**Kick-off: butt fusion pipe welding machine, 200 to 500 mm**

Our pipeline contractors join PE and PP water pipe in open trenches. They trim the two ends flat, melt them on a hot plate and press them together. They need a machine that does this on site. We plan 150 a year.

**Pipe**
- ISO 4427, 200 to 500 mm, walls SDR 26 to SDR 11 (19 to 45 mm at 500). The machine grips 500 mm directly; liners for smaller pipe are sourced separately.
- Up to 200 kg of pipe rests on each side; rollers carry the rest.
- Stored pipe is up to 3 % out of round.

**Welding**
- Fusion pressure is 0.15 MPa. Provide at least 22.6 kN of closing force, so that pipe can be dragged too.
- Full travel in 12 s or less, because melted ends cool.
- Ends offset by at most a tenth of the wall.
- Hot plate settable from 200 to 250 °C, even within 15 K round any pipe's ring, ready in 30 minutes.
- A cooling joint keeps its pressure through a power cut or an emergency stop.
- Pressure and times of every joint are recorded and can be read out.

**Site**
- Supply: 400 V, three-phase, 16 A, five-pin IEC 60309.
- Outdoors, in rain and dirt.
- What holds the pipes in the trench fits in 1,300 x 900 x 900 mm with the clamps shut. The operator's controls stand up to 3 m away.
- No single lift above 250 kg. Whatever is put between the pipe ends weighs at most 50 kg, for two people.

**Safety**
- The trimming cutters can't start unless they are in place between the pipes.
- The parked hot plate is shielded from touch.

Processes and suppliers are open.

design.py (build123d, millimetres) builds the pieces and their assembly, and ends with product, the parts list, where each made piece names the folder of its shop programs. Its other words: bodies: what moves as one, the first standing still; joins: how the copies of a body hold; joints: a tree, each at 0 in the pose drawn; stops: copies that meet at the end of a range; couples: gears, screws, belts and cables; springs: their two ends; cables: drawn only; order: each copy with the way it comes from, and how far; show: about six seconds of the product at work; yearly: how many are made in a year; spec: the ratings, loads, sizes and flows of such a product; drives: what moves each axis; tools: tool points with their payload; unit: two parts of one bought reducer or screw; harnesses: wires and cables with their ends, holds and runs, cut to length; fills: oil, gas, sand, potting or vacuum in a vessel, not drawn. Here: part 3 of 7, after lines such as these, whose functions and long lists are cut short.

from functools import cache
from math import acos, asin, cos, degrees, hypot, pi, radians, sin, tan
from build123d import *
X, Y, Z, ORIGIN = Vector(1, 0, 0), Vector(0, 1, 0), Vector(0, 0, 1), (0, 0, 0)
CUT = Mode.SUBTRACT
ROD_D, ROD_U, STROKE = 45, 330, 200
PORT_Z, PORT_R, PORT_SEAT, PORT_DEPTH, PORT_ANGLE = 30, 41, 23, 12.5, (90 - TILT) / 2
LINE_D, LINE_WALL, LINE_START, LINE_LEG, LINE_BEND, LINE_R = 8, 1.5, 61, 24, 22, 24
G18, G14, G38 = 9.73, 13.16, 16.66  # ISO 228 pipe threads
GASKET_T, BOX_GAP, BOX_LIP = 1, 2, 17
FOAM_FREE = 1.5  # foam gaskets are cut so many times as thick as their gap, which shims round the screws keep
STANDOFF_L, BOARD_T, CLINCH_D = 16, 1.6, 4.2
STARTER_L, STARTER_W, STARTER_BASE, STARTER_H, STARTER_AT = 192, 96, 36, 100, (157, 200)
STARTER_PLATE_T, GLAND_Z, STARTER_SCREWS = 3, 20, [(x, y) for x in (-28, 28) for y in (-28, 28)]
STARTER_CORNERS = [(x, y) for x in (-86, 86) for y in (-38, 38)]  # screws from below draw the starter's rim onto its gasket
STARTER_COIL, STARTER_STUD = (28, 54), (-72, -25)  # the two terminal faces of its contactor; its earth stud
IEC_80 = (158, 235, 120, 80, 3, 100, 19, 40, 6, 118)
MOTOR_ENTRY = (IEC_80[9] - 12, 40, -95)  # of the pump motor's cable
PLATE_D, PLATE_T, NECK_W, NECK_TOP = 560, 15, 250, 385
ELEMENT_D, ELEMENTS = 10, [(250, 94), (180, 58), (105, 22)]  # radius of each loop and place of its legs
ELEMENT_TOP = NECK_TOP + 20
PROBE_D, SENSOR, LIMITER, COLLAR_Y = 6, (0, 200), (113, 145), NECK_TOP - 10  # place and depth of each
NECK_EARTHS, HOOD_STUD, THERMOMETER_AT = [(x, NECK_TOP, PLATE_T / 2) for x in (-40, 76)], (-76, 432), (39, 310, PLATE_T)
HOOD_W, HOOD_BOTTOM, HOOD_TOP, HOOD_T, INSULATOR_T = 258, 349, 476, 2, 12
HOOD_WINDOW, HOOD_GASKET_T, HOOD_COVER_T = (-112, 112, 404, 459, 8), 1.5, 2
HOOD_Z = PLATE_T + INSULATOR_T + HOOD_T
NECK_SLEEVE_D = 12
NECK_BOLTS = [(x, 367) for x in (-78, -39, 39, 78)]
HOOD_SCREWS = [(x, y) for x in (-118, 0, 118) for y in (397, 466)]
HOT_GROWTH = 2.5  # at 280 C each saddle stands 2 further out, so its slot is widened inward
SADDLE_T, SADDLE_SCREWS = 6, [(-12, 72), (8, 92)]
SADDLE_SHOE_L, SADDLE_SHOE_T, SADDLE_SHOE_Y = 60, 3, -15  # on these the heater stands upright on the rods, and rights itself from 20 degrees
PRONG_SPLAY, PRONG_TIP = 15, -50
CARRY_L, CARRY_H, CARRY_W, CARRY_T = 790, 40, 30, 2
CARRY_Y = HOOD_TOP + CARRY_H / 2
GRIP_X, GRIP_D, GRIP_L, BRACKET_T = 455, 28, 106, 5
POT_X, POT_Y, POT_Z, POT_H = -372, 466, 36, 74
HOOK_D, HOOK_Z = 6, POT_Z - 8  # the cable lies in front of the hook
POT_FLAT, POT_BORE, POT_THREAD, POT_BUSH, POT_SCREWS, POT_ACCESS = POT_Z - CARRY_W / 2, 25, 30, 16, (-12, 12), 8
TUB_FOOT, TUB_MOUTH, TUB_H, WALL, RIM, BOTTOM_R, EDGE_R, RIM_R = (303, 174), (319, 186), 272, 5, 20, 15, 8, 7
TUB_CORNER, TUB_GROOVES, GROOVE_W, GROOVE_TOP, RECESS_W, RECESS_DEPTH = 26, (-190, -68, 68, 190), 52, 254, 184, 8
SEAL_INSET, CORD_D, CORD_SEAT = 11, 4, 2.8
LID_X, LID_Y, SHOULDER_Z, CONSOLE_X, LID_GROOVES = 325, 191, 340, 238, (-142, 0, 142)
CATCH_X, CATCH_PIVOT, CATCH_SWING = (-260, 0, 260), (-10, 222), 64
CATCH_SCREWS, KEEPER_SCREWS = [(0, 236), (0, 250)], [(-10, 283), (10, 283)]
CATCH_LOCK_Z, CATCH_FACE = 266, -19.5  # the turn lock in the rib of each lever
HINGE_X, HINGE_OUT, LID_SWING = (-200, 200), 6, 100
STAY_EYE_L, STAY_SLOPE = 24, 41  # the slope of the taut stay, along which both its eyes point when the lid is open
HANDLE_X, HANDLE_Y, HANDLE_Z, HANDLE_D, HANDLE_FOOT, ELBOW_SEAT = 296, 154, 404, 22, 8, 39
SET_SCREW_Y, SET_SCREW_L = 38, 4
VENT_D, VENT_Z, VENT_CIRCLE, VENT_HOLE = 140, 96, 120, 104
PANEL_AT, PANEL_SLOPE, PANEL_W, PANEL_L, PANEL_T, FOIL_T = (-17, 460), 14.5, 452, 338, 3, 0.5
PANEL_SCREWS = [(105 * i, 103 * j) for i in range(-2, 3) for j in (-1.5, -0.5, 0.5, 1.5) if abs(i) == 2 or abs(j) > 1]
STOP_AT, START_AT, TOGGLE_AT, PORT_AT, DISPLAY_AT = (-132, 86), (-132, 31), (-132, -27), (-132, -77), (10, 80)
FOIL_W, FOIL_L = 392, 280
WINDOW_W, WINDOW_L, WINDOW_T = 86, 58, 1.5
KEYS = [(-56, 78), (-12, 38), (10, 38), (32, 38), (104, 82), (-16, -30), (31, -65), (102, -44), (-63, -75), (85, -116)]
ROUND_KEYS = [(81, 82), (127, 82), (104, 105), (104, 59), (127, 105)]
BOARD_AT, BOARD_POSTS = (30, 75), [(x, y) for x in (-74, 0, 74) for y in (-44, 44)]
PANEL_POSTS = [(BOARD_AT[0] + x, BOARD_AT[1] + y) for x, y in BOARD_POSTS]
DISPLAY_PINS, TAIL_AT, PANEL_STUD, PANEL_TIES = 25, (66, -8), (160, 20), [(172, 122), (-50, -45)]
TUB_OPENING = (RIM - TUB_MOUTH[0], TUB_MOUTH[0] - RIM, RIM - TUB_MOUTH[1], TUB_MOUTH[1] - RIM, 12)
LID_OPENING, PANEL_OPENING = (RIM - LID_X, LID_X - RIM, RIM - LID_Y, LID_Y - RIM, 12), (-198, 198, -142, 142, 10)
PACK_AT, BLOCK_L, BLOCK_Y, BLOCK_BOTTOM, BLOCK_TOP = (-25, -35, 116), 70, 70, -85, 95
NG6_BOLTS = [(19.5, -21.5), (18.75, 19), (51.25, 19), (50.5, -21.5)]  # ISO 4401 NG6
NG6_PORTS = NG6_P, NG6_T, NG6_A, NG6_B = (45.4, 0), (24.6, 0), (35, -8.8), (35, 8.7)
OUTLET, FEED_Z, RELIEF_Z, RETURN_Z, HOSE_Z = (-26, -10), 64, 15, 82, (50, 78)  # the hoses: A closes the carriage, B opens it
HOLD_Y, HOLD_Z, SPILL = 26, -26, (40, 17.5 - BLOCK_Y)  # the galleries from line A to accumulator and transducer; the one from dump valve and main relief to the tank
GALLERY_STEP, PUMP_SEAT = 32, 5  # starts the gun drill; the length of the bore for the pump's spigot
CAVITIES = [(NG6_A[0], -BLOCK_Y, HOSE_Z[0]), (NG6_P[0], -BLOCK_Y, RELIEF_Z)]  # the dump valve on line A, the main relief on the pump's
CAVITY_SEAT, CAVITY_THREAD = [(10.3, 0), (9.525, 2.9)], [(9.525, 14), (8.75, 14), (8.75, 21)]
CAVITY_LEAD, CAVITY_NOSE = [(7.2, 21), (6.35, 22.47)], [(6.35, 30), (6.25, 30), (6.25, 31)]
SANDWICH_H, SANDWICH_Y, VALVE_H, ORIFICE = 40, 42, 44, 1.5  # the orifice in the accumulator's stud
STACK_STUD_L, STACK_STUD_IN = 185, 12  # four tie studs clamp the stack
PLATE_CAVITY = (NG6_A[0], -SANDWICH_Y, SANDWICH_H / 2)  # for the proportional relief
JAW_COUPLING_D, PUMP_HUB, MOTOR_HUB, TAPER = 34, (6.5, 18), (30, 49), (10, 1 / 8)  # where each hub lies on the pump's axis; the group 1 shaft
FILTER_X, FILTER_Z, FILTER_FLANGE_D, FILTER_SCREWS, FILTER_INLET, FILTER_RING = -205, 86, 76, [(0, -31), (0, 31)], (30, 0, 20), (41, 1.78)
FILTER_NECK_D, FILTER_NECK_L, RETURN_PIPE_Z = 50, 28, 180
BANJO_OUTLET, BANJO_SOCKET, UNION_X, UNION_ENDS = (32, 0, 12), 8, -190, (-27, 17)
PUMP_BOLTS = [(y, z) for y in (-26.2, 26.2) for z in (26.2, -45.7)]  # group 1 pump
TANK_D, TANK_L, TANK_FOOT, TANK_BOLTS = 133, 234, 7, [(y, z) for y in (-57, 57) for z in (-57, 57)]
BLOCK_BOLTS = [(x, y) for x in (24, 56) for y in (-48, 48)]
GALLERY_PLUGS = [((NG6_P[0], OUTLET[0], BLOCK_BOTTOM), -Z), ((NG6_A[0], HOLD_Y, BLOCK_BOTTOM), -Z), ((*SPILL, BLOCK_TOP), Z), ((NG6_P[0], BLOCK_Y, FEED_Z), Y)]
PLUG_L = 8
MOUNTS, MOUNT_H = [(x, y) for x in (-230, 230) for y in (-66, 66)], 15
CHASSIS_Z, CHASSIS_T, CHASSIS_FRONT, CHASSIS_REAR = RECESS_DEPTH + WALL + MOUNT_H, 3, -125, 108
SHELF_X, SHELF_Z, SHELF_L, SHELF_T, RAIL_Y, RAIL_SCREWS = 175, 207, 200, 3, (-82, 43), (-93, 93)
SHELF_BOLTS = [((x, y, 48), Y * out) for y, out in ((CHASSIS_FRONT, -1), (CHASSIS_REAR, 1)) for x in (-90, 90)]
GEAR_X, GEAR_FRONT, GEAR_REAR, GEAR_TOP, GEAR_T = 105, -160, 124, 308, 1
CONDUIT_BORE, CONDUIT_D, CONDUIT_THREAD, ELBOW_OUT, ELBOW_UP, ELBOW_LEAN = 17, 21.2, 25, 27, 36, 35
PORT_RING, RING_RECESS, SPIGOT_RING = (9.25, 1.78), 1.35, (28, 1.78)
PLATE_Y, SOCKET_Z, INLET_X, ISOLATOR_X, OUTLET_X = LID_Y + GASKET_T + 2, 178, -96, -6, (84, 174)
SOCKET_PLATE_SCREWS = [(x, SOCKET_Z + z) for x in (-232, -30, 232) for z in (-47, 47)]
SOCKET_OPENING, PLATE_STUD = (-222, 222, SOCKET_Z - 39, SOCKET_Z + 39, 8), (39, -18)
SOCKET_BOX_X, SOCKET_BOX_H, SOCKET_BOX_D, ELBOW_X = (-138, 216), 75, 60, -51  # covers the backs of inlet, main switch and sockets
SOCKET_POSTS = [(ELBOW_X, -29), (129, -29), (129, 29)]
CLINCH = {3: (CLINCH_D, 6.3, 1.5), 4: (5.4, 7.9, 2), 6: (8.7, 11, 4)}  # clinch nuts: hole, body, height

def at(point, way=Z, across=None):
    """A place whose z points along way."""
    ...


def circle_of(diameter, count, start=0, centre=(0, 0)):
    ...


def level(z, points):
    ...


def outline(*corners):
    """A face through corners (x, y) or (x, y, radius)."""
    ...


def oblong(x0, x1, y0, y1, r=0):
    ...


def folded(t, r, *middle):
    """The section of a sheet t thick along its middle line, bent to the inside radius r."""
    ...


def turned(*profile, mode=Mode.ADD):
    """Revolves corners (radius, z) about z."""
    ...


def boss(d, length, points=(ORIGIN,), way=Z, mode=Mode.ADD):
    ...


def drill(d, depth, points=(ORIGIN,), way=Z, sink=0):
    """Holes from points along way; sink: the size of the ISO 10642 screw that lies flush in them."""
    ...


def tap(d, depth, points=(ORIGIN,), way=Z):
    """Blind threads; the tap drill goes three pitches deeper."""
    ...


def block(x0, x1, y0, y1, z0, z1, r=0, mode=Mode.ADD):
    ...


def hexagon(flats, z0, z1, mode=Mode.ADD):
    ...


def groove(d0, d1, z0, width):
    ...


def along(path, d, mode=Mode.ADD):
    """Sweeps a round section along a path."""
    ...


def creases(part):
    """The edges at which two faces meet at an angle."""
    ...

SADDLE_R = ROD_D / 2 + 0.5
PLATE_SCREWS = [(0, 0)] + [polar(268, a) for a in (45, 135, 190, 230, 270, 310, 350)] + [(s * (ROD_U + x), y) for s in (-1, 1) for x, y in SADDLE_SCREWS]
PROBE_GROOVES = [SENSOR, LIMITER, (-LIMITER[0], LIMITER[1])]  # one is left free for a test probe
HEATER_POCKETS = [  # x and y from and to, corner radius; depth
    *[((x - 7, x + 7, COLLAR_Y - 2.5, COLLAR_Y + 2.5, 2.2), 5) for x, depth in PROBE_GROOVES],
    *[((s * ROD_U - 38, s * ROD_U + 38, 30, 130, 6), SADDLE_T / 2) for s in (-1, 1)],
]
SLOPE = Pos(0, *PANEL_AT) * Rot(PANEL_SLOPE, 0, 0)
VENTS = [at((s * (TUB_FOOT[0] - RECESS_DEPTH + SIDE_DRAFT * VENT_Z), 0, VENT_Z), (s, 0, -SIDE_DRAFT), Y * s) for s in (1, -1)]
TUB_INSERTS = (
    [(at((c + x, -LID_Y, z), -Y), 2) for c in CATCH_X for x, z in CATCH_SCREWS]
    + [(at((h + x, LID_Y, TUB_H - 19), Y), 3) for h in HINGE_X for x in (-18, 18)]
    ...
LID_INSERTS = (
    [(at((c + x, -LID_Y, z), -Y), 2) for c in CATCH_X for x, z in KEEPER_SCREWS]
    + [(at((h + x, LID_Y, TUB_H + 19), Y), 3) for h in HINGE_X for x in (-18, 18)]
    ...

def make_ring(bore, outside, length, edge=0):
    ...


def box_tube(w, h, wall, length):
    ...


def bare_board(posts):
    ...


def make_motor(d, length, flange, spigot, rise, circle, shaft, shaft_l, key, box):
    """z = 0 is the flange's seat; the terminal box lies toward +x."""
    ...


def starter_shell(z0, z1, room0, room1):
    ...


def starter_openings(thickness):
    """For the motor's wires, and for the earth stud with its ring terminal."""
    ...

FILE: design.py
def make_starter_base():
    with BuildPart() as part:
        starter_shell(0, STARTER_BASE, 3, STARTER_BASE)
        block(*STARTER_COIL, -22, 22, 3, 80)  # contactor
        boss(16, 13, level(0, STARTER_CORNERS))
        drill(5, 10, level(0, STARTER_CORNERS))  # blind inserts M5
        starter_openings(3)
        drill(5.5, 3, level(0, STARTER_SCREWS))
        drill(16, 3, [(STARTER_L / 2, 0, GLAND_Z)], -X)  # M16 x 1.5
        drill(12, 3, [(-STARTER_L / 2, 0, GLAND_Z)], X)  # M12 x 1.5
    return part.part


def make_starter_lid():
    with BuildPart() as part:
        starter_shell(STARTER_BASE, STARTER_H, STARTER_BASE, STARTER_H - 5)
        fillet(part.edges().group_by(Axis.Z)[-1], 7)
        for x in (-79, 79):  # four legs reach down over the base
            extrude([Plane.XZ.offset(y) * oblong(x - 9, x + 9, 8, STARTER_H - 10, 3) for y in (STARTER_W / 2, -STARTER_W / 2 - 2)], 2)
    return part.part


def make_starter_flap():
    with BuildPart() as part:
        extrude(Plane.XZ.offset(-STARTER_W / 2) * oblong(-68, 68, 46, 88, 3), -4)
        fillet(part.edges().group_by(Axis.Y)[-1], 2)
    return part.part


def make_starter_catch():
    with BuildPart() as part:
        extrude(Plane.XZ.offset(-STARTER_W / 2) * oblong(-68, -60, 14, 30, 2), -4)
    return part.part


# ================================================================ heater
def element_path(radius, leg, top):
    """A loop whose two legs rise through the neck."""
    knee = Vector(leg + 25, ((radius + 25) ** 2 - (leg + 25) ** 2) ** 0.5)
    meet = knee * (radius / (radius + 25))
    with BuildLine() as path:
        Line((leg, top), (leg, knee.Y))
        RadiusArc((leg, knee.Y), meet, -25)
        ThreePointArc(meet, (0, -radius), (-meet.X, meet.Y))
        RadiusArc((-meet.X, meet.Y), (-leg, knee.Y), -25)
        Line((-leg, knee.Y), (-leg, top))
    return path.wire()


def make_element(radius, leg):
    with BuildPart() as part:
        along(element_path(radius, leg, ELEMENT_TOP), ELEMENT_D)
        boss(4, 10, [(s * leg, ELEMENT_TOP, 0) for s in (-1, 1)], Y)  # M4 terminals
    return part.part


def heater_outline():
    with BuildSketch() as sketch:
        Circle(PLATE_D / 2)
        add(oblong(-NECK_W / 2, NECK_W / 2, 0, NECK_TOP))
        add(oblong(-ROD_U - 24, ROD_U + 24, 54, 108, 8))
        fillet([v for v in vertices() if abs(hypot(v.X, v.Y) - PLATE_D / 2) < 0.1 and v.Y > 1], 12)
    return sketch.sketch


@cache
def heater_half():
    """Elements, probes and saddles are clamped between two grooved halves, so that they can be changed"""
    with BuildPart() as part:
        extrude(heater_outline(), PLATE_T)
        for radius, leg in ELEMENTS:
            along(element_path(radius, leg, NECK_TOP + 1), ELEMENT_D, CUT)
        for x, depth in PROBE_GROOVES:
            drill(PROBE_D, depth, [(x, NECK_TOP, 0)], -Y)
            with Locations(at((x, NECK_TOP - depth, 0), Y)):
                Sphere(PROBE_D / 2, mode=CUT)
        for sizes, depth in HEATER_POCKETS:
            extrude(oblong(*sizes), depth, mode=CUT)
        drill(6.6, PLATE_T, level(0, NECK_BOLTS))
    return part.part


def make_heater_front():
    with BuildPart() as part:
        add(heater_half())
        drill(6.6, PLATE_T, level(PLATE_T, PLATE_SCREWS), -Z, sink=6)
        tap(4, 10, NECK_EARTHS[:1], -Y)
    return part.part


def make_heater_back():
    with BuildPart() as part:
        add(heater_half())
        drill(6, PLATE_T, level(0, PLATE_SCREWS))  # M6
        drill(8, PLATE_T, [THERMOMETER_AT], -Z)  # M8
        tap(4, 10, NECK_EARTHS[1:], -Y)
    return part.part


def make_heater_saddle():
    """Below the shoe its round-tipped prongs splay, and lead the rod in."""
    def prong(side, wall):
        corners = (wall, ROD_D / 2), (wall, SADDLE_SHOE_Y), (wall + PRONG_SPLAY, PRONG_TIP, 4), (wall + PRONG_SPLAY + 8, PRONG_TIP, 3), (37, SADDLE_SHOE_Y, 20), (37, 106, 6)
        return [(side * x, *rest) for x, *rest in corners]

    with BuildPart() as part:
        extrude(outline(*prong(1, SADDLE_R), *prong(-1, SADDLE_R + HOT_GROWTH)[::-1]), SADDLE_T / 2, both=True)
        add(make_saddle_shoe(), mode=CUT)
        drill(6.6, SADDLE_T, level(-SADDLE_T / 2, SADDLE_SCREWS))
    return part.part


def make_saddle_shoe():
    half = SADDLE_SHOE_T / 2
    inner, outer, top = -SADDLE_R - HOT_GROWTH - half, SADDLE_R + half, ROD_D / 2 + half
    with BuildPart() as part:
        extrude(folded(SADDLE_SHOE_T, SADDLE_SHOE_T, (inner, SADDLE_SHOE_Y), (inner, top), (outer, top), (outer, SADDLE_SHOE_Y)), SADDLE_SHOE_L / 2, both=True)
    return part.part


def probe(depth):
    """A stem whose collar is caught between the heater's halves."""
    r, collar = PROBE_D / 2, COLLAR_Y - NECK_TOP
    turned((0, -depth), (r, -depth), (r, collar - 2.4), (4.5, collar - 2.4), (4.5, collar + 2.4), (r, collar + 2.4), (r, 1), (0, 1))


def make_plate_sensor():
    with BuildPart() as part:
        probe(SENSOR[1])
        boss(10, 18)
    return part.part


def make_thermal_limiter():
    """The star point of the elements; it opens all three. Its tip lies beside the outer loop, where the plate is hottest."""
    with BuildPart() as part:
        probe(LIMITER[1])
        block(-8, 12, -20, 20, 0, 24, 2)
    return part.part


def make_thermometer():
    with BuildPart() as part:
        turned((0, -9), (4, -9), (4, 0), (8, 0), (8, 7), (25, 7), (25, 19, 2), (0, 19))
    return part.part


def make_neck_insulator():
    """Closes the hood. The bolts clamp through ceramic sleeves in it, so that the mica isn't crushed."""
    with BuildPart() as part:
        block(HOOD_T + 0.3 - HOOD_W / 2, HOOD_W / 2 - HOOD_T - 0.3, HOOD_BOTTOM, NECK_TOP, 0, INSULATOR_T)
        drill(NECK_SLEEVE_D + 0.6, INSULATOR_T, level(0, NECK_BOLTS))
    return part.part


def make_terminal_hood():
    """Back and roof; the front is welded on."""
    top = HOOD_TOP - HOOD_T / 2
    with BuildPart() as part:
        extrude(Plane.YZ * folded(HOOD_T, HOOD_T, (top, HOOD_Z - HOOD_T), (top, HOOD_T / 2 - HOOD_Z), (HOOD_BOTTOM, HOOD_T / 2 - HOOD_Z)), HOOD_W / 2, both=True)
        drill(6.6, HOOD_T, level(-HOOD_Z, NECK_BOLTS))
        drill(20, HOOD_T, [(0, HOOD_TOP, 0)], -Y)
        drill(4, HOOD_T, [(*HOOD_STUD, -HOOD_Z)])
    return part.part


def make_hood_front():
    with BuildPart() as part:
        block(-HOOD_W / 2, HOOD_W / 2, HOOD_BOTTOM, HOOD_TOP, 0, HOOD_T)
        extrude(oblong(*HOOD_WINDOW), HOOD_T, mode=CUT)
        drill(6.6, HOOD_T, level(0, NECK_BOLTS))
        drill(CLINCH[4][0], HOOD_T, level(0, HOOD_SCREWS))
    return part.part


def make_hood_end():
    """Reaches down past the neck's top, 2 clear of its edge: rain runs off, and the hood drains downward."""
    half, top = HOOD_Z - HOOD_T, HOOD_TOP - HOOD_T
    with BuildPart() as part:
        extrude(outline((HOOD_BOTTOM, -half), (top, -half, HOOD_T + 0.1), (top, half), (HOOD_BOTTOM, half)), HOOD_T)
    return part.part


def hood_cover_blank(thickness):
    block(2 - HOOD_W / 2, HOOD_W / 2 - 2, 389, 474, 0, thickness, 8)
    drill(4.5, thickness, level(0, HOOD_SCREWS))


def make_hood_gasket():
    with BuildPart() as part:
        hood_cover_blank(HOOD_GASKET_T)
        extrude(oblong(*HOOD_WINDOW), HOOD_GASKET_T, mode=CUT)
    return part.part


def make_terminal_cover():
    with BuildPart() as part:
        hood_cover_blank(HOOD_COVER_T)
    return part.part


def make_carry_bar():
    """Along z, with x toward the rear; the heater's wires run inside it."""
    with BuildPart() as part:
        box_tube(CARRY_W, CARRY_H, CARRY_T, CARRY_L)
        drill(20, CARRY_T, [(0, -CARRY_H / 2, 0)], Y)
        drill(POT_BUSH + 0.5, CARRY_T, [(-CARRY_W / 2, 0, POT_X)], X)
        drill(4.5, CARRY_T, [(-CARRY_W / 2, y, POT_X) for y in POT_SCREWS], X)
        drill(POT_ACCESS, CARRY_T + 1, [(CARRY_W / 2, y, POT_X) for y in POT_SCREWS], -X)  # lets the screws in
    return part.part


def make_grip_bracket():
    reach, half, back = GRIP_X - CARRY_L / 2, (GRIP_L + BRACKET_T) / 2, BRACKET_T / 2
    with BuildPart() as part:
        extrude(folded(BRACKET_T, BRACKET_T, (reach + 13, half), (34, half), (back, 24), (back, -24), (34, -half), (reach + 13, -half)), CARRY_W / 2, both=True)
        drill(6.6, GRIP_L + 2 * BRACKET_T, [(reach, -GRIP_L / 2 - BRACKET_T, 0)], Y)
    return part.part


def make_grip():
    with BuildPart() as part:
        Cylinder(GRIP_D / 2, GRIP_L)
        chamfer(part.edges().filter_by(GeomType.CIRCLE), 1.5)
        for s in (-1, 1):
            tap(6, 20, [(0, 0, s * GRIP_L / 2)], Z * -s)
    return part.part


def make_cable_pot():
    """Turns the cores of the heater's cable into the bar. The flat toward +y lies on the bar."""
    middle, neck, core = CARRY_Y - POT_Y, POT_H - 12, (POT_THREAD - 1.5) / 2
    with BuildPart() as part:  # M16 x 1.5 below, M30 x 1.5 above
        turned((8, 0), (22, 0), (24, 2), (24, POT_H), (POT_THREAD / 2, POT_H), (POT_THREAD / 2, neck), (core, neck), (core, neck - 4), (POT_BORE / 2, neck - 4), (POT_BORE / 2, 8), (8, 8))
        block(-20, 20, POT_FLAT, 30, 0, POT_H, mode=CUT)
        drill(POT_BUSH, 13, [(0, POT_FLAT, middle)], -Y)
        drill(4, 10, [(0, POT_FLAT, middle + z) for z in POT_SCREWS], -Y)  # M4
    return part.part


def make_pot_bush():
    """Pressed into the pot; it keeps the cores off the edge of the bar's hole."""
    return make_ring(13.5, POT_BUSH + 0.15, 9)


def make_pot_cap():
    with BuildPart() as part:
        turned((0, -10), (14, -10), (POT_THREAD / 2, -9), (POT_THREAD / 2, -3), (13.5, -3), (13.5, 0), (28, 0), (28, 14, 4), (0, 14))  # M30 x 1.5
    return part.part


def cable_hook_path():
    with BuildLine() as path:
        FilletPolyline((0, -HOOK_D / 2, -12), *level(HOOK_Z, [(0, -HOOK_D / 2), (30, -60), (2, -81)]), radius=1.5 * HOOK_D)
    return path.wire()


def make_cable_hook():
    """Keeps the hanging cable off the hot plate. Origin under the grip bracket."""
    with BuildPart() as part:
        along(cable_hook_path(), HOOK_D)
    return part.part


# ================================================================ control unit: case
def girth(foot, mouth, width, front, rear):
    """A groove that runs down the tub's front wall from one height, under its floor, and up the rear wall to another."""
    lean, half, deep = (mouth - foot) / TUB_H, width / 2, RECESS_DEPTH
    with BuildPart() as part:
        with BuildLine(Plane.YZ) as line:
            FilletPolyline((-foot - lean * front, front), (-foot, 0), (foot, 0), (foot + lean * rear, rear), radius=BOTTOM_R)
        path = line.wire()
        ends = [at(path @ 0, path % 0, -X), at(path @ 1, -(path % 1), X)]
        sweep(ends[0] * outline((-half - 2, -2), (half + 2, -2), (half - deep, deep), (deep - half, deep)), path)
        for place in ends:
            extrude(place * (Plane.YZ * outline((0, 0), (deep + 1, 0), (deep + 1, deep + 1))), width, both=True, mode=CUT)
    return part.part


def wall_pad(width, bottom, top):
    """An upright pad whose face lies on y = 0; its flanks run back at 45 degrees."""
    half, back = width / 2, 20
    with BuildPart() as part:
        extrude(Plane.YZ * outline((0, top), (0, bottom), (back, bottom - back), (back, top)), half + back, both=True)
        extrude(outline((-half, 0), (half, 0), (half + back, back), (-half - back, back)), top, mode=Mode.INTERSECT)
        fillet([e for e in part.edges().group_by(Axis.Y)[1] if e.center().Z < bottom], 2 * EDGE_R)
    return part.part


@cache
def tub_form():
    """What the tub's mould encloses. The grooves cross under its floor and leave ten feet."""
    (x0, y0), (x1, y1) = TUB_FOOT, TUB_MOUTH
    with BuildPart() as form:
        extrude(Plane.XZ * outline((-x0, 0), (x0, 0), (x1, TUB_H), (-x1, TUB_H)), y1, both=True)
        extrude(Plane.YZ * outline((-y0, 0), (y0, 0), (y1, TUB_H), (-y1, TUB_H)), x1, both=True, mode=Mode.INTERSECT)
        fillet(form.edges().group_by(Axis.Z)[1], TUB_CORNER)
        fillet(form.edges().group_by(Axis.Z)[0], BOTTOM_R)
        add([Pos(x, 0) * girth(y0, y1, GROOVE_W, GROOVE_TOP, 92) for x in TUB_GROOVES], mode=CUT)
        add(Rot(0, 0, 90) * girth(x0, x1, RECESS_W, GROOVE_TOP, GROOVE_TOP), mode=CUT)
        fillet([e for e in creases(form.part).filter_by(GeomType.LINE) if e.length < 2 * RECESS_DEPTH], 2 * EDGE_R)
        add([Pos(x, -LID_Y) * wall_pad(52, 204, TUB_H) for x in CATCH_X])
        add(Rot(0, 0, 180) * Pos(0, -LID_Y) * wall_pad(500, 116, TUB_H))  # for hinges and sockets
        fillet([e for e in creases(form.part) if e.center().Z < TUB_H - 1], EDGE_R)
        fillet(creases(form.part), RIM_R)
    return form.part


def hollow(form):
    """The shut shell that comes out of a rotating mould."""
    add(form)
    offset(form.solid(), -WALL, mode=CUT)


def insert_holes(inserts):
    with Locations(*[place for place, held in inserts]):
        Cylinder(3, WALL + 1, align=(Align.CENTER, Align.CENTER, Align.MAX), mode=CUT)


def seal_line(out=0):
    """The middle of the lid's seal on the tub's rim, or a line so far outside it."""
    x, y = (half - SEAL_INSET + out for half in TUB_MOUTH)
    return -x, x, -y, y, TUB_CORNER - SEAL_INSET + out


def make_lid_seal():
    """A sponge cord, drawn as it is before the lid presses it into its groove."""
    with BuildPart() as part:
        along(oblong(*seal_line()).outer_wire(), CORD_D + 0.2)
    return part.part


def make_tub():
    with BuildPart() as part:
        hollow(tub_form())
        extrude(Pos(0, 0, TUB_H) * oblong(*TUB_OPENING), -WALL - 1, mode=CUT)
        extrude(Pos(0, 0, TUB_H) * (oblong(*seal_line(CORD_D / 2)) - oblong(*seal_line(-CORD_D / 2))), -CORD_SEAT, mode=CUT)
        extrude(Plane.XZ.offset(-LID_Y) * oblong(*SOCKET_OPENING), WALL + 1, mode=CUT)
        with Locations(*VENTS):
            Cylinder(VENT_HOLE / 2, 2 * WALL + 2, mode=CUT)
        insert_holes(TUB_INSERTS)
        drill(9, WALL, level(RECESS_DEPTH, MOUNTS))
    return part.part

@cache
def lid_form():
    """What the lid's mould encloses."""
    brow, foot = 180, TUB_H + 10
    front, rear = (PANEL_AT[1] + (y - PANEL_AT[0]) * tan(radians(PANEL_SLOPE)) for y in (-LID_Y, brow))
    with BuildPart() as console:
        extrude(Plane.YZ * outline((-LID_Y, foot), (-LID_Y, front), (brow, rear, 14), (brow, 472, 16), (160, 456, 8), (174, foot)), CONSOLE_X, both=True)
        fillet([e for e in creases(console.part) if e.center().Z > foot + 1 and e.center().Y > 1 - LID_Y], 10)
    with BuildPart() as form:
        block(-LID_X, LID_X, -LID_Y, LID_Y, TUB_H, SHOULDER_Z, 30)
        add(console.part)
        fillet([e for e in creases(form.part) if e.is_interior], 10)
        add([Pos(x, RECESS_DEPTH - LID_Y) * Rot(0, 0, 180) * wall_pad(44, 303, rear) for x in LID_GROOVES], mode=CUT)
        fillet([e for e in creases(form.part) if abs(e.center().X) < 200 and e.center().Y < 0 and foot < e.center().Z < front - 1], EDGE_R)
        fillet(creases(form.part), RIM_R)
    return form.part


def make_lid():
    with BuildPart() as part:
        hollow(lid_form())
        extrude(Pos(0, 0, TUB_H) * oblong(*LID_OPENING), WALL + 1, mode=CUT)
        extrude(SLOPE * oblong(*PANEL_OPENING), -WALL - 1, mode=CUT)
        insert_holes(LID_INSERTS)
        drill(9, WALL, [(x, y, SHOULDER_Z) for x in (-HANDLE_X, HANDLE_X) for y in (-HANDLE_Y, HANDLE_Y)], -Z)
    return part.part


def make_catch_base():
    """The parts of a catch have y = 0 on the case's wall and z = 0 on the floor."""
    y, z = CATCH_PIVOT
    with BuildPart() as part:
        extrude(Plane.XZ * oblong(-15, 15, 208, CATCH_LOCK_Z + 5, 4), 2)
        boss(4, 3 - CATCH_FACE, [(0, 0, CATCH_LOCK_Z)], -Y)
        for x in (-15, 13):
            extrude(Plane.YZ.offset(x) * outline((0, z - 5), (0, z + 5), (y - 5, z + 5, 5), (y - 5, z - 5, 5)), 2)
        boss(5, 36, [(-18, y, z)], X)
        drill(5.5, 2, [(x, 0, h) for x, h in CATCH_SCREWS], -Y)
    return part.part


def catch_outline(inset, bottom, top):
    """A lever seen from the front: a narrow tail under a wide head."""
    right = [(17 - inset, bottom, 1), (17 - inset, 232, 8), (22.5 - inset, 244, 8), (22.5 - inset, top, 2)]
    return Plane.XZ * outline(*right, (0, top + 3, 80), *[(-x, *rest) for x, *rest in right[::-1]])


def make_catch_lever():
    y, z = CATCH_PIVOT
    with BuildPart() as part:
        extrude(Plane.YZ * outline((-18, 210), (-16.5, 210), (-5, 219), (-5, 299), (-18, 299, 6)), 25, both=True)
        extrude(catch_outline(0, 208, 295.5), 20, mode=Mode.INTERSECT)
        extrude(catch_outline(1.8, 200, 292.7), 16.5, mode=CUT)
        loft([Pos(0, -11) * catch_outline(1.8, 200, 292.7), Pos(0, -4) * catch_outline(1.8, 200, 294.7)], mode=CUT)  # the hook's lead-in
        for x in (-14, 14):
            extrude(Plane.XZ.offset(16) * oblong(x - 3, x + 3, 246, 280, 3), 3, mode=CUT)
        extrude(Plane.XZ.offset(18) * oblong(-8, 8, 222, 280, 4), -18 - CATCH_FACE)
        extrude(Plane.XZ.offset(16) * oblong(-3, 3, CATCH_LOCK_Z - 9, CATCH_LOCK_Z + 11, 1), 4, mode=CUT)
        drill(10.5, 6, [(x, -15, h) for x, h in CATCH_SCREWS], -Y)
        boss(6, 1.5, [(x, -18, 286) for x in (-13, 13)], -Y)
        drill(5.1, 36, [(-18, y, z)], X)
    return part.part


def make_catch_lock():
    """A wing that lies across the lever's slot; a quarter turn frees the lever."""
    with BuildPart() as part:
        extrude(Plane.XZ.offset(0.2 - CATCH_FACE) * oblong(-8, 8, CATCH_LOCK_Z - 2.6, CATCH_LOCK_Z + 2.6, 2), 5)
        drill(4.06, 3.1 - CATCH_FACE, [(0, 0, CATCH_LOCK_Z)], -Y)
    return part.part


def make_catch_keeper():
    """The lever's hook rides up its lip, and draws the lid onto the seal. Its crest lies 2 outside the pivot, so a pull on the lid shuts the lever."""
    crest = CATCH_PIVOT[0] - 2
    with BuildPart() as part:
        extrude(Plane.YZ * outline((0, 277), (0, 292), (crest, 293), (-16.2, 290.2), (-15, 288.6), (crest + 0.4, 291), (-2, 290.2), (-2, 277)), 18, both=True)
        drill(5.5, 2, [(x, 0, z) for x, z in KEEPER_SCREWS], -Y)
    return part.part


def make_hinge_base():
    """Hinges have their axis along x."""
    with BuildPart() as part:
        block(-30, 30, -HINGE_OUT, 3 - HINGE_OUT, -28, -1)
        boss(10, 60, [(-30, 0, 0)], X)
        drill(10.6, 24.2, [(-12.1, 0, 0)], X)
        block(-12.1, 12.1, -HINGE_OUT, 0, -17, 0, mode=CUT)
        boss(5, 60, [(-30, 0, 0)], X)
        drill(5.5, 3, [(x, -HINGE_OUT, -19) for x in (-18, 18)], Y)
    return part.part


def make_hinge_leaf():
    with BuildPart() as part:
        block(-30, 30, -HINGE_OUT, 3 - HINGE_OUT, 5, 28)
        block(-12, 12, -HINGE_OUT, 3 - HINGE_OUT, 1, 5)
        boss(10, 24, [(-12, 0, 0)], X)
        extrude(Rot(LID_SWING, 0, 0) * (Plane.YZ * oblong(-HINGE_OUT, 3 - HINGE_OUT, -16, 0)), 12, both=True)  # this tongue stops on the tub
        drill(5.06, 24, [(-12, 0, 0)], X)
        drill(5.5, 3, [(x, -HINGE_OUT, 19) for x in (-18, 18)], Y)
    return part.part


def make_stay_eye():
    """The swaged end of the wire rope that takes the open lid's weight off the hinges; the rope leaves toward +x."""
    with BuildPart() as part:
        block(-6, 14, -6, 6, 0, 2, 5)
        boss(6, STAY_EYE_L - 8, [(8, 0, 3.5)], X)
        drill(5.3, 2)
    return part.part


def make_handle_elbow():
    """Stands on its foot at z = 0 and takes the tube from +y."""
    high = HANDLE_Z - SHOULDER_Z - HANDLE_FOOT
    with BuildPart() as part:
        with BuildLine(Plane.YZ) as path:
            FilletPolyline((0, 0), (0, high), (48, high), radius=22)
        along(path.wire(), 30)
        drill(HANDLE_D + 0.1, 22, [(0, 48, high)], -Y)
        drill(4, 16, [(0, SET_SCREW_Y, high)], -Z)  # M4
        drill(8.5, ELBOW_SEAT)
        drill(14, high, [(0, 0, ELBOW_SEAT)])
    return part.part


def make_handle_foot():
    return make_ring(9, 28, HANDLE_FOOT)


def make_handle_tube():
    return make_ring(HANDLE_D - 4, HANDLE_D, 2 * (HANDLE_Y - 26))


def make_vent():
    """A shallow cap with slots round its rim, and four louvres that shed rain and keep a finger out."""
    r, high, screws = VENT_D / 2, 7, circle_of(VENT_CIRCLE, 3, 90)
    with BuildPart() as part:
        turned((r - 3, 0), (r, 0), (r - 1, high, 3), (0, high), (0, high - 1.5), (r - 3, high - 1.5))
        for y, half in ((-28, 24), (-12, 38), (12, 38), (28, 24)):
            block(-half, half, y - 6, y + 6, 0, high, 2, CUT)
            extrude(Plane.YZ * outline((y - 8, high - 1), (y - 6, high - 1), (y + 7, 0), (y + 4, 0)), half, both=True)
        boss(13, high, level(0, screws))
        drill(10.5, high, level(2, screws))
        drill(5.5, 2, level(0, screws))
        extrude([Rot(0, 0, 90 + angle) * oblong(49, r - 5, -2.5, 2.5, 2.5) for angle in range(0, 360, 15) if angle % 120], high, mode=CUT)
    return part.part


def flange_holes(x):
    return [(x + a, b) for a in (-30, 30) for b in (-30, 30)]


def socket_blank(thickness, hole=5.5):
    """Seen from inside the case: x as the unit's, y up from the sockets' row."""
    block(-243, 243, -56, 56, 0, thickness, 8)
    drill(hole, thickness, [(x, z - SOCKET_Z, 0) for x, z in SOCKET_PLATE_SCREWS])


def make_socket_gasket():
    """Seals the plate to the tub, and the socket box to the plate."""
    with BuildPart() as part:
        socket_blank(FOAM_FREE * GASKET_T, 10.2)
        for x0, x1 in ((SOCKET_OPENING[0], SOCKET_BOX_X[0] - 8), (SOCKET_BOX_X[0] + 4, SOCKET_BOX_X[1] - 4)):
            block(x0, x1, 3 - SOCKET_BOX_H / 2, SOCKET_BOX_H / 2 - 3, 0, FOAM_FREE * GASKET_T, 3, CUT)
    return part.part


def make_socket_plate():
    with BuildPart() as part:
        socket_blank(2)
        block(ISOLATOR_X - 22, ISOLATOR_X + 22, -28.5, 28.5, 0, 2, 2, CUT)
        for x in (INLET_X, *OUTLET_X, ISOLATOR_X):
            drill(56, 2, [(x, 0, 0)])
            drill(CLINCH[4][0], 2, level(0, flange_holes(x)))
        drill(4, 2, [(*PLATE_STUD, 0)])
        drill(4.5, 2, level(0, SOCKET_POSTS))
        drill(14.2, 2, [(UNION_X, PACK_AT[2] + z - SOCKET_Z, 0) for z in HOSE_Z])
    return part.part


def trough(half, floor, rim):
    """The section of a box's floor and two walls, by its outer sizes."""
    x, z = half - GEAR_T / 2, floor + (GEAR_T if rim > floor else -GEAR_T) / 2
    return folded(GEAR_T, GEAR_T, (-x, rim), (-x, z), (x, z), (x, rim))


def trough_end(half, depth):
    """The plate that is welded into each end of a trough; y = 0 is the rim."""
    x, y = half - GEAR_T, GEAR_T - depth
    with BuildPart() as part:
        extrude(outline((-x, 0), (-x, y, GEAR_T), (x, y, GEAR_T), (x, 0)), GEAR_T)
    return part.part


def make_socket_box():
    """z = 0 is the socket plate's inner face; three posts set how far its rim presses into the gasket."""
    with BuildPart() as part:
        extrude(Plane.YZ.offset(SOCKET_BOX_X[0]) * trough(SOCKET_BOX_H / 2, SOCKET_BOX_D + GEAR_T, GASKET_T), SOCKET_BOX_X[1] - SOCKET_BOX_X[0])
        drill(4.5, GEAR_T, level(SOCKET_BOX_D, SOCKET_POSTS))
        drill(CONDUIT_THREAD + 0.2, GEAR_T, [(ELBOW_X, 0, SOCKET_BOX_D)])
    return part.part


def make_socket_box_end():
    return trough_end(SOCKET_BOX_H / 2, SOCKET_BOX_D + GEAR_T - GASKET_T)


def conduit_stud():
    boss(CONDUIT_THREAD, 8, way=-Z)
    hexagon(30, 0, 5)
    drill(CONDUIT_BORE, 13, [(0, 0, -8)])


def make_conduit_fitting():
    with BuildPart() as part:
        conduit_stud()
        add(make_ring(CONDUIT_D, 28, 14).moved(Pos(0, 0, 5)))
    return part.part


def make_conduit_elbow():
    """The conduit leaves toward +y."""
    with BuildPart() as part:
        conduit_stud()
        with BuildLine(Plane.YZ) as path:
            FilletPolyline((0, 5), (0, ELBOW_OUT), (ELBOW_UP - 14, ELBOW_OUT), radius=20)
        along(path.wire(), 24)
        along(path.wire(), CONDUIT_BORE, CUT)
        add(make_ring(CONDUIT_D, 28, 14).moved(at((0, ELBOW_UP, ELBOW_OUT), -Y)))
    return part.part


def make_bulkhead_union():
    """ISO 8434-1, 8 L at both ends; z = 0 is the plate's outer face."""
    inner, outer = UNION_ENDS
    with BuildPart() as part:
        boss(14, outer - inner, [(0, 0, inner)])
        hexagon(19, 0, 6)
        drill(6, outer - inner, [(0, 0, inner)])
    return part.part


def flanged_device():
    block(-37.5, 37.5, -37.5, 37.5, 0, 5, 6)
    boss(54, 28, way=-Z)
    drill(4.5, 5, level(0, flange_holes(0)))


def make_mains_inlet():
    with BuildPart() as part:  # IEC 60309
        flanged_device()
        turned((25, 5), (28, 5), (28, 45), (25, 45))
        boss(5, 36, level(5, circle_of(26.5, 5, 90)))
    return part.part


def make_power_socket():
    with BuildPart() as part:  # IEC 60309, its flap shut
        flanged_device()
        turned((0, 5), (32, 5), (32, 40), (35, 40), (35, 48, 3), (0, 48))
    return part.part


def make_main_switch():
    with BuildPart() as part:
        flanged_device()
        block(-21, 21, -27, 27, -28, 0, 2)
        boss(56, 16)
        block(-7, 7, -27, 27, 16, 34, 5)
    return part.part


# ================================================================ control unit: panel
def panel_holes(thickness):
    drill(22.5, thickness, level(0, [STOP_AT, START_AT, PORT_AT]))  # IEC 60947-5-1 holes of 22
    drill(12.2, thickness, level(0, [TOGGLE_AT]))
    block(DISPLAY_AT[0] - 37, DISPLAY_AT[0] + 37, DISPLAY_AT[1] - 23, DISPLAY_AT[1] + 23, 0, thickness, 2, CUT)


def panel_blank(thickness, hole=5.5):
    block(-PANEL_W / 2, PANEL_W / 2, -PANEL_L / 2, PANEL_L / 2, 0, thickness, 10)
    drill(hole, thickness, level(0, PANEL_SCREWS))


def make_panel_gasket():
    with BuildPart() as part:
        panel_blank(FOAM_FREE * GASKET_T, 10.2)
        extrude(oblong(*PANEL_OPENING), FOAM_FREE * GASKET_T, mode=CUT)
    return part.part


def make_panel():
    with BuildPart() as part:
        panel_blank(PANEL_T)
        panel_holes(PANEL_T)
        drill(CLINCH_D, PANEL_T, level(0, PANEL_POSTS))
        drill(4, PANEL_T, [(*PANEL_STUD, 0)])
        extrude(Pos(*TAIL_AT) * oblong(-10, 10, -2.5, 2.5, 2), PANEL_T, mode=CUT)  # for the keypad's tail
    return part.part


def make_keypad():
    with BuildPart() as part:
        block(-FOIL_W / 2, FOIL_W / 2, -FOIL_L / 2, FOIL_L / 2, 0, FOIL_T, 4)
        with BuildSketch(Plane.XY.offset(FOIL_T)):
            with Locations(*KEYS):
                RectangleRounded(17, 14, 3)
            with Locations(*ROUND_KEYS):
                Circle(8)
        extrude(amount=0.8)
        panel_holes(FOIL_T)
    return part.part


def make_display_window():
    """Bonded to the keypad all round; it keeps rain off the display."""
    with BuildPart() as part:
        block(-WINDOW_W / 2, WINDOW_W / 2, -WINDOW_L / 2, WINDOW_L / 2, 0, WINDOW_T, 4)
    return part.part


def make_control_board():
    return bare_board(BOARD_POSTS)


def make_display():
    """Stands on the board by its pin header and two feet, and fills the panel's window."""
    with BuildPart() as part:
        block(-25.4, 25.4, DISPLAY_PINS - 1.27, DISPLAY_PINS + 1.27, 0, 3)
        boss(5, 3, [(x, -28, 0) for x in (-42, 42)])
        block(-46, 46, -32, 32, 3, 4.6)
        block(-39, 39, -25, 25, 4.6, 12)
        block(-36.5, 36.5, -22.5, 22.5, 12, 16, 2)
    return part.part


def make_button_body(high):
    """A device for a hole of 22; z = 0 is the face that it is clamped to."""
    with BuildPart() as part:
        turned((0, -42), (10, -42), (10, -16), (11, -16), (11, 0), (15, 0), (15, high, 2), (0, high))
        drill(16.1, 12, [(0, 0, high)], -Z)
    return part.part


def make_stop_knob():
    with BuildPart() as part:
        turned((0, -8), (8, -8), (8, 5), (14, 7), (15, 17, 4), (0, 19))
    return part.part


def make_start_cap():
    with BuildPart() as part:
        turned((0, -8), (8, -8), (8, 4.2), (12, 4.2), (12, 7, 1.5), (0, 7))
    return part.part


def make_stop_disc():
    return make_ring(22.5, 50, 1)


def make_jog_switch():
    with BuildPart() as part:
        turned((0, -28), (6, -28), (6, 0), (9, 0), (9, 3), (5, 4), (5, 9), (2, 9), (3, 22, 1.5), (0, 22))
    return part.part


def make_tie_mount():
    """The bundle lies along y."""
    with BuildPart() as part:
        block(-14, 14, -14, 14, 0, 2, 2)
        block(-4, 4, -7, 7, 2, 6)
        block(-4, 4, -3, 3, 2, 4, mode=CUT)
    return part.part


def make_log_port():
    """A sealed socket under its screw cap, with the cap's tether."""
    with BuildPart() as part:
        turned((0, -26), (11, -26), (11, 0), (20, 0), (20, 8, 2), (14, 10), (14, 24, 2), (0, 24))
        boss(5, 13, level(9, circle_of(27, 8)))
        with Locations((-38, -16, 4)):
            Torus(25, 1.5)
    return part.part


# ================================================================ control unit: power pack and switchgear
def make_chassis():
    z, front, rear = CHASSIS_Z + CHASSIS_T / 2, CHASSIS_FRONT + CHASSIS_T / 2, CHASSIS_REAR - CHASSIS_T / 2
    with BuildPart() as part:
        extrude(Plane.YZ * folded(CHASSIS_T, CHASSIS_T, (front, z + 28), (front, z), (rear, z), (rear, z + 28)), 275, both=True)
        drill(96, CHASSIS_T, [(PACK_AT[0] + NG6_A[0], CHASSIS_REAR, PACK_AT[2] + HOLD_Z)], -Y)  # clears the accumulator
        drill(9, CHASSIS_T, level(CHASSIS_Z, MOUNTS))
        drill(9, CHASSIS_T, [(PACK_AT[0] + x, PACK_AT[1] + y, CHASSIS_Z) for x, y in BLOCK_BOLTS])
        for p, way in SHELF_BOLTS:
            drill(CLINCH[6][0], CHASSIS_T, [X * SHELF_X + p], -way)
    return part.part


def cavity(mouth):
    """A cavity 08, from its mouth toward +y."""
    revolve(Pos(mouth) * outline((0, 0), *CAVITY_SEAT, *CAVITY_THREAD, *CAVITY_LEAD, *CAVITY_NOSE, (0, CAVITY_NOSE[-1][1])), Axis(mouth, Y), mode=CUT)


def make_manifold():
    """Pump, check valve, main relief, NG6 stack. Accumulator, transducer, proportional relief and dump valve lie on the closing line A, behind the pilot check.
    All of these valves are seated, and shut without power, so a cooling joint keeps its pressure through a stop or a power cut; the dump valve lets it off by hand."""
    x, a, (y, z) = NG6_P[0], NG6_A[0], OUTLET
    with BuildPart() as part:
        block(0, BLOCK_L, -BLOCK_Y, BLOCK_Y, BLOCK_BOTTOM, BLOCK_TOP)
        drill(25.4, BLOCK_L, way=X)  # group 1 pump mount
        drill(38, BLOCK_L - PUMP_SEAT, [(BLOCK_L, 0, 0)], -X)
        drill(IEC_80[3] + 0.05, 3.5, [(BLOCK_L, 0, 0)], -X)  # IEC 80 B14 input
        motor = [(0, *p) for p in circle_of(IEC_80[5], 4, 45)]
        drill(6.6, BLOCK_L, motor, X)
        drill(11, 10, motor, X)
        tap(6, 16, [(0, *p) for p in PUMP_BOLTS + TANK_BOLTS], X)
        tap(5, 14, level(BLOCK_TOP, NG6_BOLTS), -Z)
        tap(8, 20, level(BLOCK_BOTTOM, BLOCK_BOLTS))
        for mouth, out in GALLERY_PLUGS:
            tap(G18, PLUG_L + 1, [mouth], -out)
        # pressure
        tap(G18, 16, [(0, y, z)], X)
        drill(6, x + 4, [(0, y, z)], X)
        drill(5, FEED_Z - BLOCK_BOTTOM, [(x, y, BLOCK_BOTTOM)])
        drill(7, BLOCK_Y - y + 3, [(x, BLOCK_Y, FEED_Z)], -Y)
        drill(6, BLOCK_Y + y + 3, [(x, -BLOCK_Y, RELIEF_Z)], Y)
        drill(6, BLOCK_TOP - FEED_Z, [(*NG6_P, BLOCK_TOP)], -Z)
        for mouth in CAVITIES:
            cavity(mouth)
        # to the tank
        drill(5, BLOCK_TOP - RELIEF_Z, [(*SPILL, BLOCK_TOP)], -Z)
        drill(6, x, [(0, SPILL[1], RELIEF_Z)], X)
        drill(6, BLOCK_TOP - RETURN_Z, [(*NG6_T, BLOCK_TOP)], -Z)
        drill(7, NG6_T[0] + 3.5, [(0, 0, RETURN_Z)], X)
        tap(G14, PORT_DEPTH, [(0, 0, RETURN_Z)], X)
        # to the cylinders
        for port, h in zip((NG6_A, NG6_B), HOSE_Z):
            drill(6, BLOCK_TOP - h, [(*port, BLOCK_TOP)], -Z)
        drill(6.5, 2 * BLOCK_Y, [(a, BLOCK_Y, HOSE_Z[0])], -Y)
        drill(6.5, BLOCK_Y - NG6_B[1] + 3.5, [(a, BLOCK_Y, HOSE_Z[1])], -Y)
        # from line A to accumulator and transducer
        drill(5, HOSE_Z[0] - BLOCK_BOTTOM, [(a, HOLD_Y, BLOCK_BOTTOM)])
        drill(7, GALLERY_STEP, [(a, BLOCK_Y, HOLD_Z)], -Y)
        drill(6, 2 * BLOCK_Y, [(a, BLOCK_Y, HOLD_Z)], -Y)
        tap(G14, PORT_DEPTH, [(a, BLOCK_Y, h) for h in (*HOSE_Z, HOLD_Z)], -Y)  # ISO 1179 ports G1/4
        tap(G14, PORT_DEPTH, [(a, -BLOCK_Y, HOLD_Z)], Y)
    return part.part


def make_pump_motor():
    with BuildPart() as part:
        add(make_motor(*IEC_80))
        drill(16, 12, [MOTOR_ENTRY], -Y)  # M16 x 1.5
    return part.part


def make_terminal_lid():
    with BuildPart() as part:
        block(-40, 40, -40, 40, 0, 3, 8)
        drill(5.5, 3, [(x, y, 0) for x in (-28, 28) for y in (-28, 28)])
    return part.part


def make_pump():
    """Group 1, with its outlet in the flange; in the power pack's frame."""
    with BuildPart() as part:
        extrude(Plane.YZ * oblong(-34, 34, -54, 34, 10), -12)
        extrude(Plane.YZ * oblong(-20, 20, -52, 30, 14), -72)
        boss(25.35, 4.5, way=X)
        drill(10.1, 34.5, [(4.5, 0, 0)], -X)
        drill(7, 12, [(0, *p) for p in PUMP_BOLTS], -X)
        drill(12, 12, [(0, y, z) for y, z in circle_of(IEC_80[5], 4, 45) if z < 0], -X)  # the waist of its flange
        drill(6, 8, [(0, *OUTLET)], -X)
        drill(12.8, RING_RECESS, [(0, *OUTLET)], -X)
        add(make_ring(SPIGOT_RING[0], SPIGOT_RING[0] + 5, RING_RECESS).moved(at(ORIGIN, -X)), mode=CUT)
        drill(G38, 13, [(-72, 0, -35)], X)
    return part.part


def pump_taper(end):
    """Corners (radius, z) of the 1 in 8 taper."""
    d, slope = TAPER
    return (d / 2, PUMP_HUB[0]), ((d - slope * (end - PUMP_HUB[0])) / 2, end)


def make_pump_shaft():
    """A taper with its key, and an M6 end."""
    end = PUMP_HUB[1] - 1
    with BuildPart() as part:
        turned((0, -30), (TAPER[0] / 2, -30), *pump_taper(end), (3, end), (3, 27), (0, 27))
        block(0, 6, -1.2, 1.2, PUMP_HUB[0] + 1, end - 1)
    return part.part


def coupling_jaws(start, z0, z1, mode=Mode.ADD):
    """Three jaws of 30 degrees, from this angle on."""
    for angle in range(start, 360, 120):
        revolve(Rot(0, 0, angle) * (Plane.XZ * oblong(10, JAW_COUPLING_D / 2, z0, z1)), Axis.Z, 30, mode=mode)


def make_pump_hub():
    z0, z1 = PUMP_HUB
    with BuildPart() as part:
        turned(*pump_taper(z1), (JAW_COUPLING_D / 2, z1), (JAW_COUPLING_D / 2, z0))
        block(0, 6.2, -1.2, 1.2, z0, z1, mode=CUT)
        coupling_jaws(15, z1, MOTOR_HUB[0] - 1)
    return part.part


def make_coupling_spider():
    z0, z1 = PUMP_HUB[1], MOTOR_HUB[0] - 0.3
    with BuildPart() as part:
        turned((7.5, z0), (JAW_COUPLING_D / 2 - 0.5, z0), (JAW_COUPLING_D / 2 - 0.5, z1), (7.5, z1))
        for start in (15, 75):
            coupling_jaws(start, z0, z1, CUT)
    return part.part


def make_motor_hub():
    z0, z1 = MOTOR_HUB
    with BuildPart() as part:
        turned((IEC_80[6] / 2, z0), (JAW_COUPLING_D / 2, z0), (JAW_COUPLING_D / 2, z1), (IEC_80[6] / 2, z1))
        block(0, 12.3, -3, 3, z0, z1, mode=CUT)  # DIN 6885
        drill(5, JAW_COUPLING_D / 2, [(0, 0, (z0 + z1) / 2)], Y)  # M5
        coupling_jaws(75, PUMP_HUB[1] + 1, z0)
    return part.part


def make_screw_in(thread, depth, flats, *body, bore=5):
    """A unit that screws into a port: its stud, its hexagon, and corners (radius, z) of what stands on it."""
    with BuildPart() as part:
        boss(thread, depth, way=-Z)
        hexagon(flats, 0, 9)
        turned((0, 9), *body, (0, body[-1][1]))
        drill(bore, depth, way=-Z)
    return part.part


def make_cartridge(*body):
    """Its two O-rings, under the hexagon and on the nose, come with it and aren't drawn"""
    with BuildPart() as part:
        add(make_screw_in(19.05, 13, 24, *body))
        boss(12.65, 28, way=-Z)
    return part.part


def make_banjo_fitting():
    """G1/4 to 8 L, with the hose's nut; the hose leaves toward +x."""
    x, y, z = BANJO_OUTLET
    with BuildPart() as part:
        boss(G14, 11, way=-Z)
        block(-10, 10, -10, 10, 0, 22, 4)
        hexagon(19, 22, 28)
        boss(14, x, [(0, y, z)], X)
        extrude(at(BANJO_OUTLET, -X) * outline(*circle_of(17 / cos(pi / 6), 6)), 15)
        drill(6, z + 15, [(0, 0, -11)])
        drill(5, x, [(0, y, z)], X)
    return part.part


def make_return_banjo():
    """With nut and cutting ring for a steel tube."""
    with BuildPart() as part:
        add(make_banjo_fitting())
        drill(LINE_D, BANJO_SOCKET, [BANJO_OUTLET], -X)
    return part.part


def make_return_filter():
    """z = 0 is its flange's seat. Its element isn't drawn"""
    (x, y, z), rim, outlet = FILTER_INLET, FILTER_FLANGE_D / 2, -116
    with BuildPart() as part:
        turned((0, outlet), (7, outlet), (7, -100), (19, -100, 4), (19, 0), (rim, 0), (rim, 6), (23, 6), (23, 36), (24.5, 36), (24.5, 46, 2), (0, 46))
        hexagon(22, 46, 54)
        boss(22, x, [(0, y, z)], X)
        drill(G14, PORT_DEPTH, [FILTER_INLET], -X)
        drill(8, x, [FILTER_INLET], -X)
        drill(10, z + 5 - outlet, [(0, 0, outlet)])
        drill(6.6, 6, level(0, FILTER_SCREWS))
        groove(FILTER_RING[0], FILTER_RING[0] + 5, 0, RING_RECESS)
    return part.part


def return_pipe_path():
    """An arch from the banjo on the manifold to the one on the filter; both ends go in from above."""
    rise, out = BANJO_OUTLET[0] - BANJO_SOCKET, BANJO_OUTLET[2]
    far = FILTER_X + FILTER_INLET[0] + out
    with BuildLine(Plane.XZ) as path:
        FilletPolyline((-out, RETURN_Z + rise), (-out, RETURN_PIPE_Z), (far, RETURN_PIPE_Z), (far, FILTER_Z + FILTER_INLET[2] + rise), radius=LINE_R)
    return path.wire()


def make_return_pipe():
    path = return_pipe_path()
    with BuildPart() as part:
        along(path, LINE_D)
        along(path, LINE_D - 2 * LINE_WALL, CUT)
    return part.part


def ng6_holes(high, port_depth):
    drill(5.5, high, level(0, NG6_BOLTS))
    drill(6, port_depth, level(0, NG6_PORTS))
    drill(12.8, RING_RECESS, level(0, NG6_PORTS))


def sandwich_body():
    """ISO 4401 NG6, with its four ports through."""
    block(NG6_A[0] - 23, NG6_A[0] + 23, -SANDWICH_Y, SANDWICH_Y, 0, SANDWICH_H, 3)
    ng6_holes(SANDWICH_H, SANDWICH_H)


def make_pilot_check():
    """Its poppet shuts one line until there is pressure in the other. The pilot check, in A, keeps the joint's pressure. The holding check, in B, keeps a pipe from
    pushing the open carriage shut; it lies under the pilot check, so the pressure held in A keeps it open, and the carriage follows up as the joint cools."""
    with BuildPart() as part:
        sandwich_body()
    return part.part


def make_valve_plate():
    """Takes the proportional relief, with room to screw it out. The nose of its cavity 08 opens into A; the passage from its side to T isn't drawn"""
    with BuildPart() as part:
        sandwich_body()
        cavity(PLATE_CAVITY)
    return part.part


def make_plug(d, length):
    with BuildPart() as part:
        boss(d, length)
    return part.part


def make_direction_valve():
    """ISO 4401 NG6, in the power pack's plan."""
    x = NG6_A[0]
    with BuildPart() as part:
        block(x - 23, x + 23, -34, 34, 0, VALVE_H, 3)
        boss(40, 210, [(x, -105, 23)], Y)
        for y in (-70, 70):
            block(x - 14, x + 14, y - 14, y + 14, 36, 72, 3)
        ng6_holes(VALVE_H, 12)
    return part.part


def make_valve_stud():
    """z = 0 is the manifold's face."""
    with BuildPart() as part:
        boss(5, STACK_STUD_L, [(0, 0, -STACK_STUD_IN)])
        chamfer(part.edges().filter_by(GeomType.CIRCLE), 0.5)
    return part.part


def tank_ring(thickness):
    with BuildPart() as part:
        block(-BLOCK_Y, BLOCK_Y, -BLOCK_Y, BLOCK_Y, 0, thickness, 10)
        drill(TANK_D - 6, thickness)
        drill(6.6, thickness, level(0, TANK_BOLTS))
    return part.part


def make_tank_gasket():
    return tank_ring(1)


def make_tank_flange():
    return tank_ring(6)
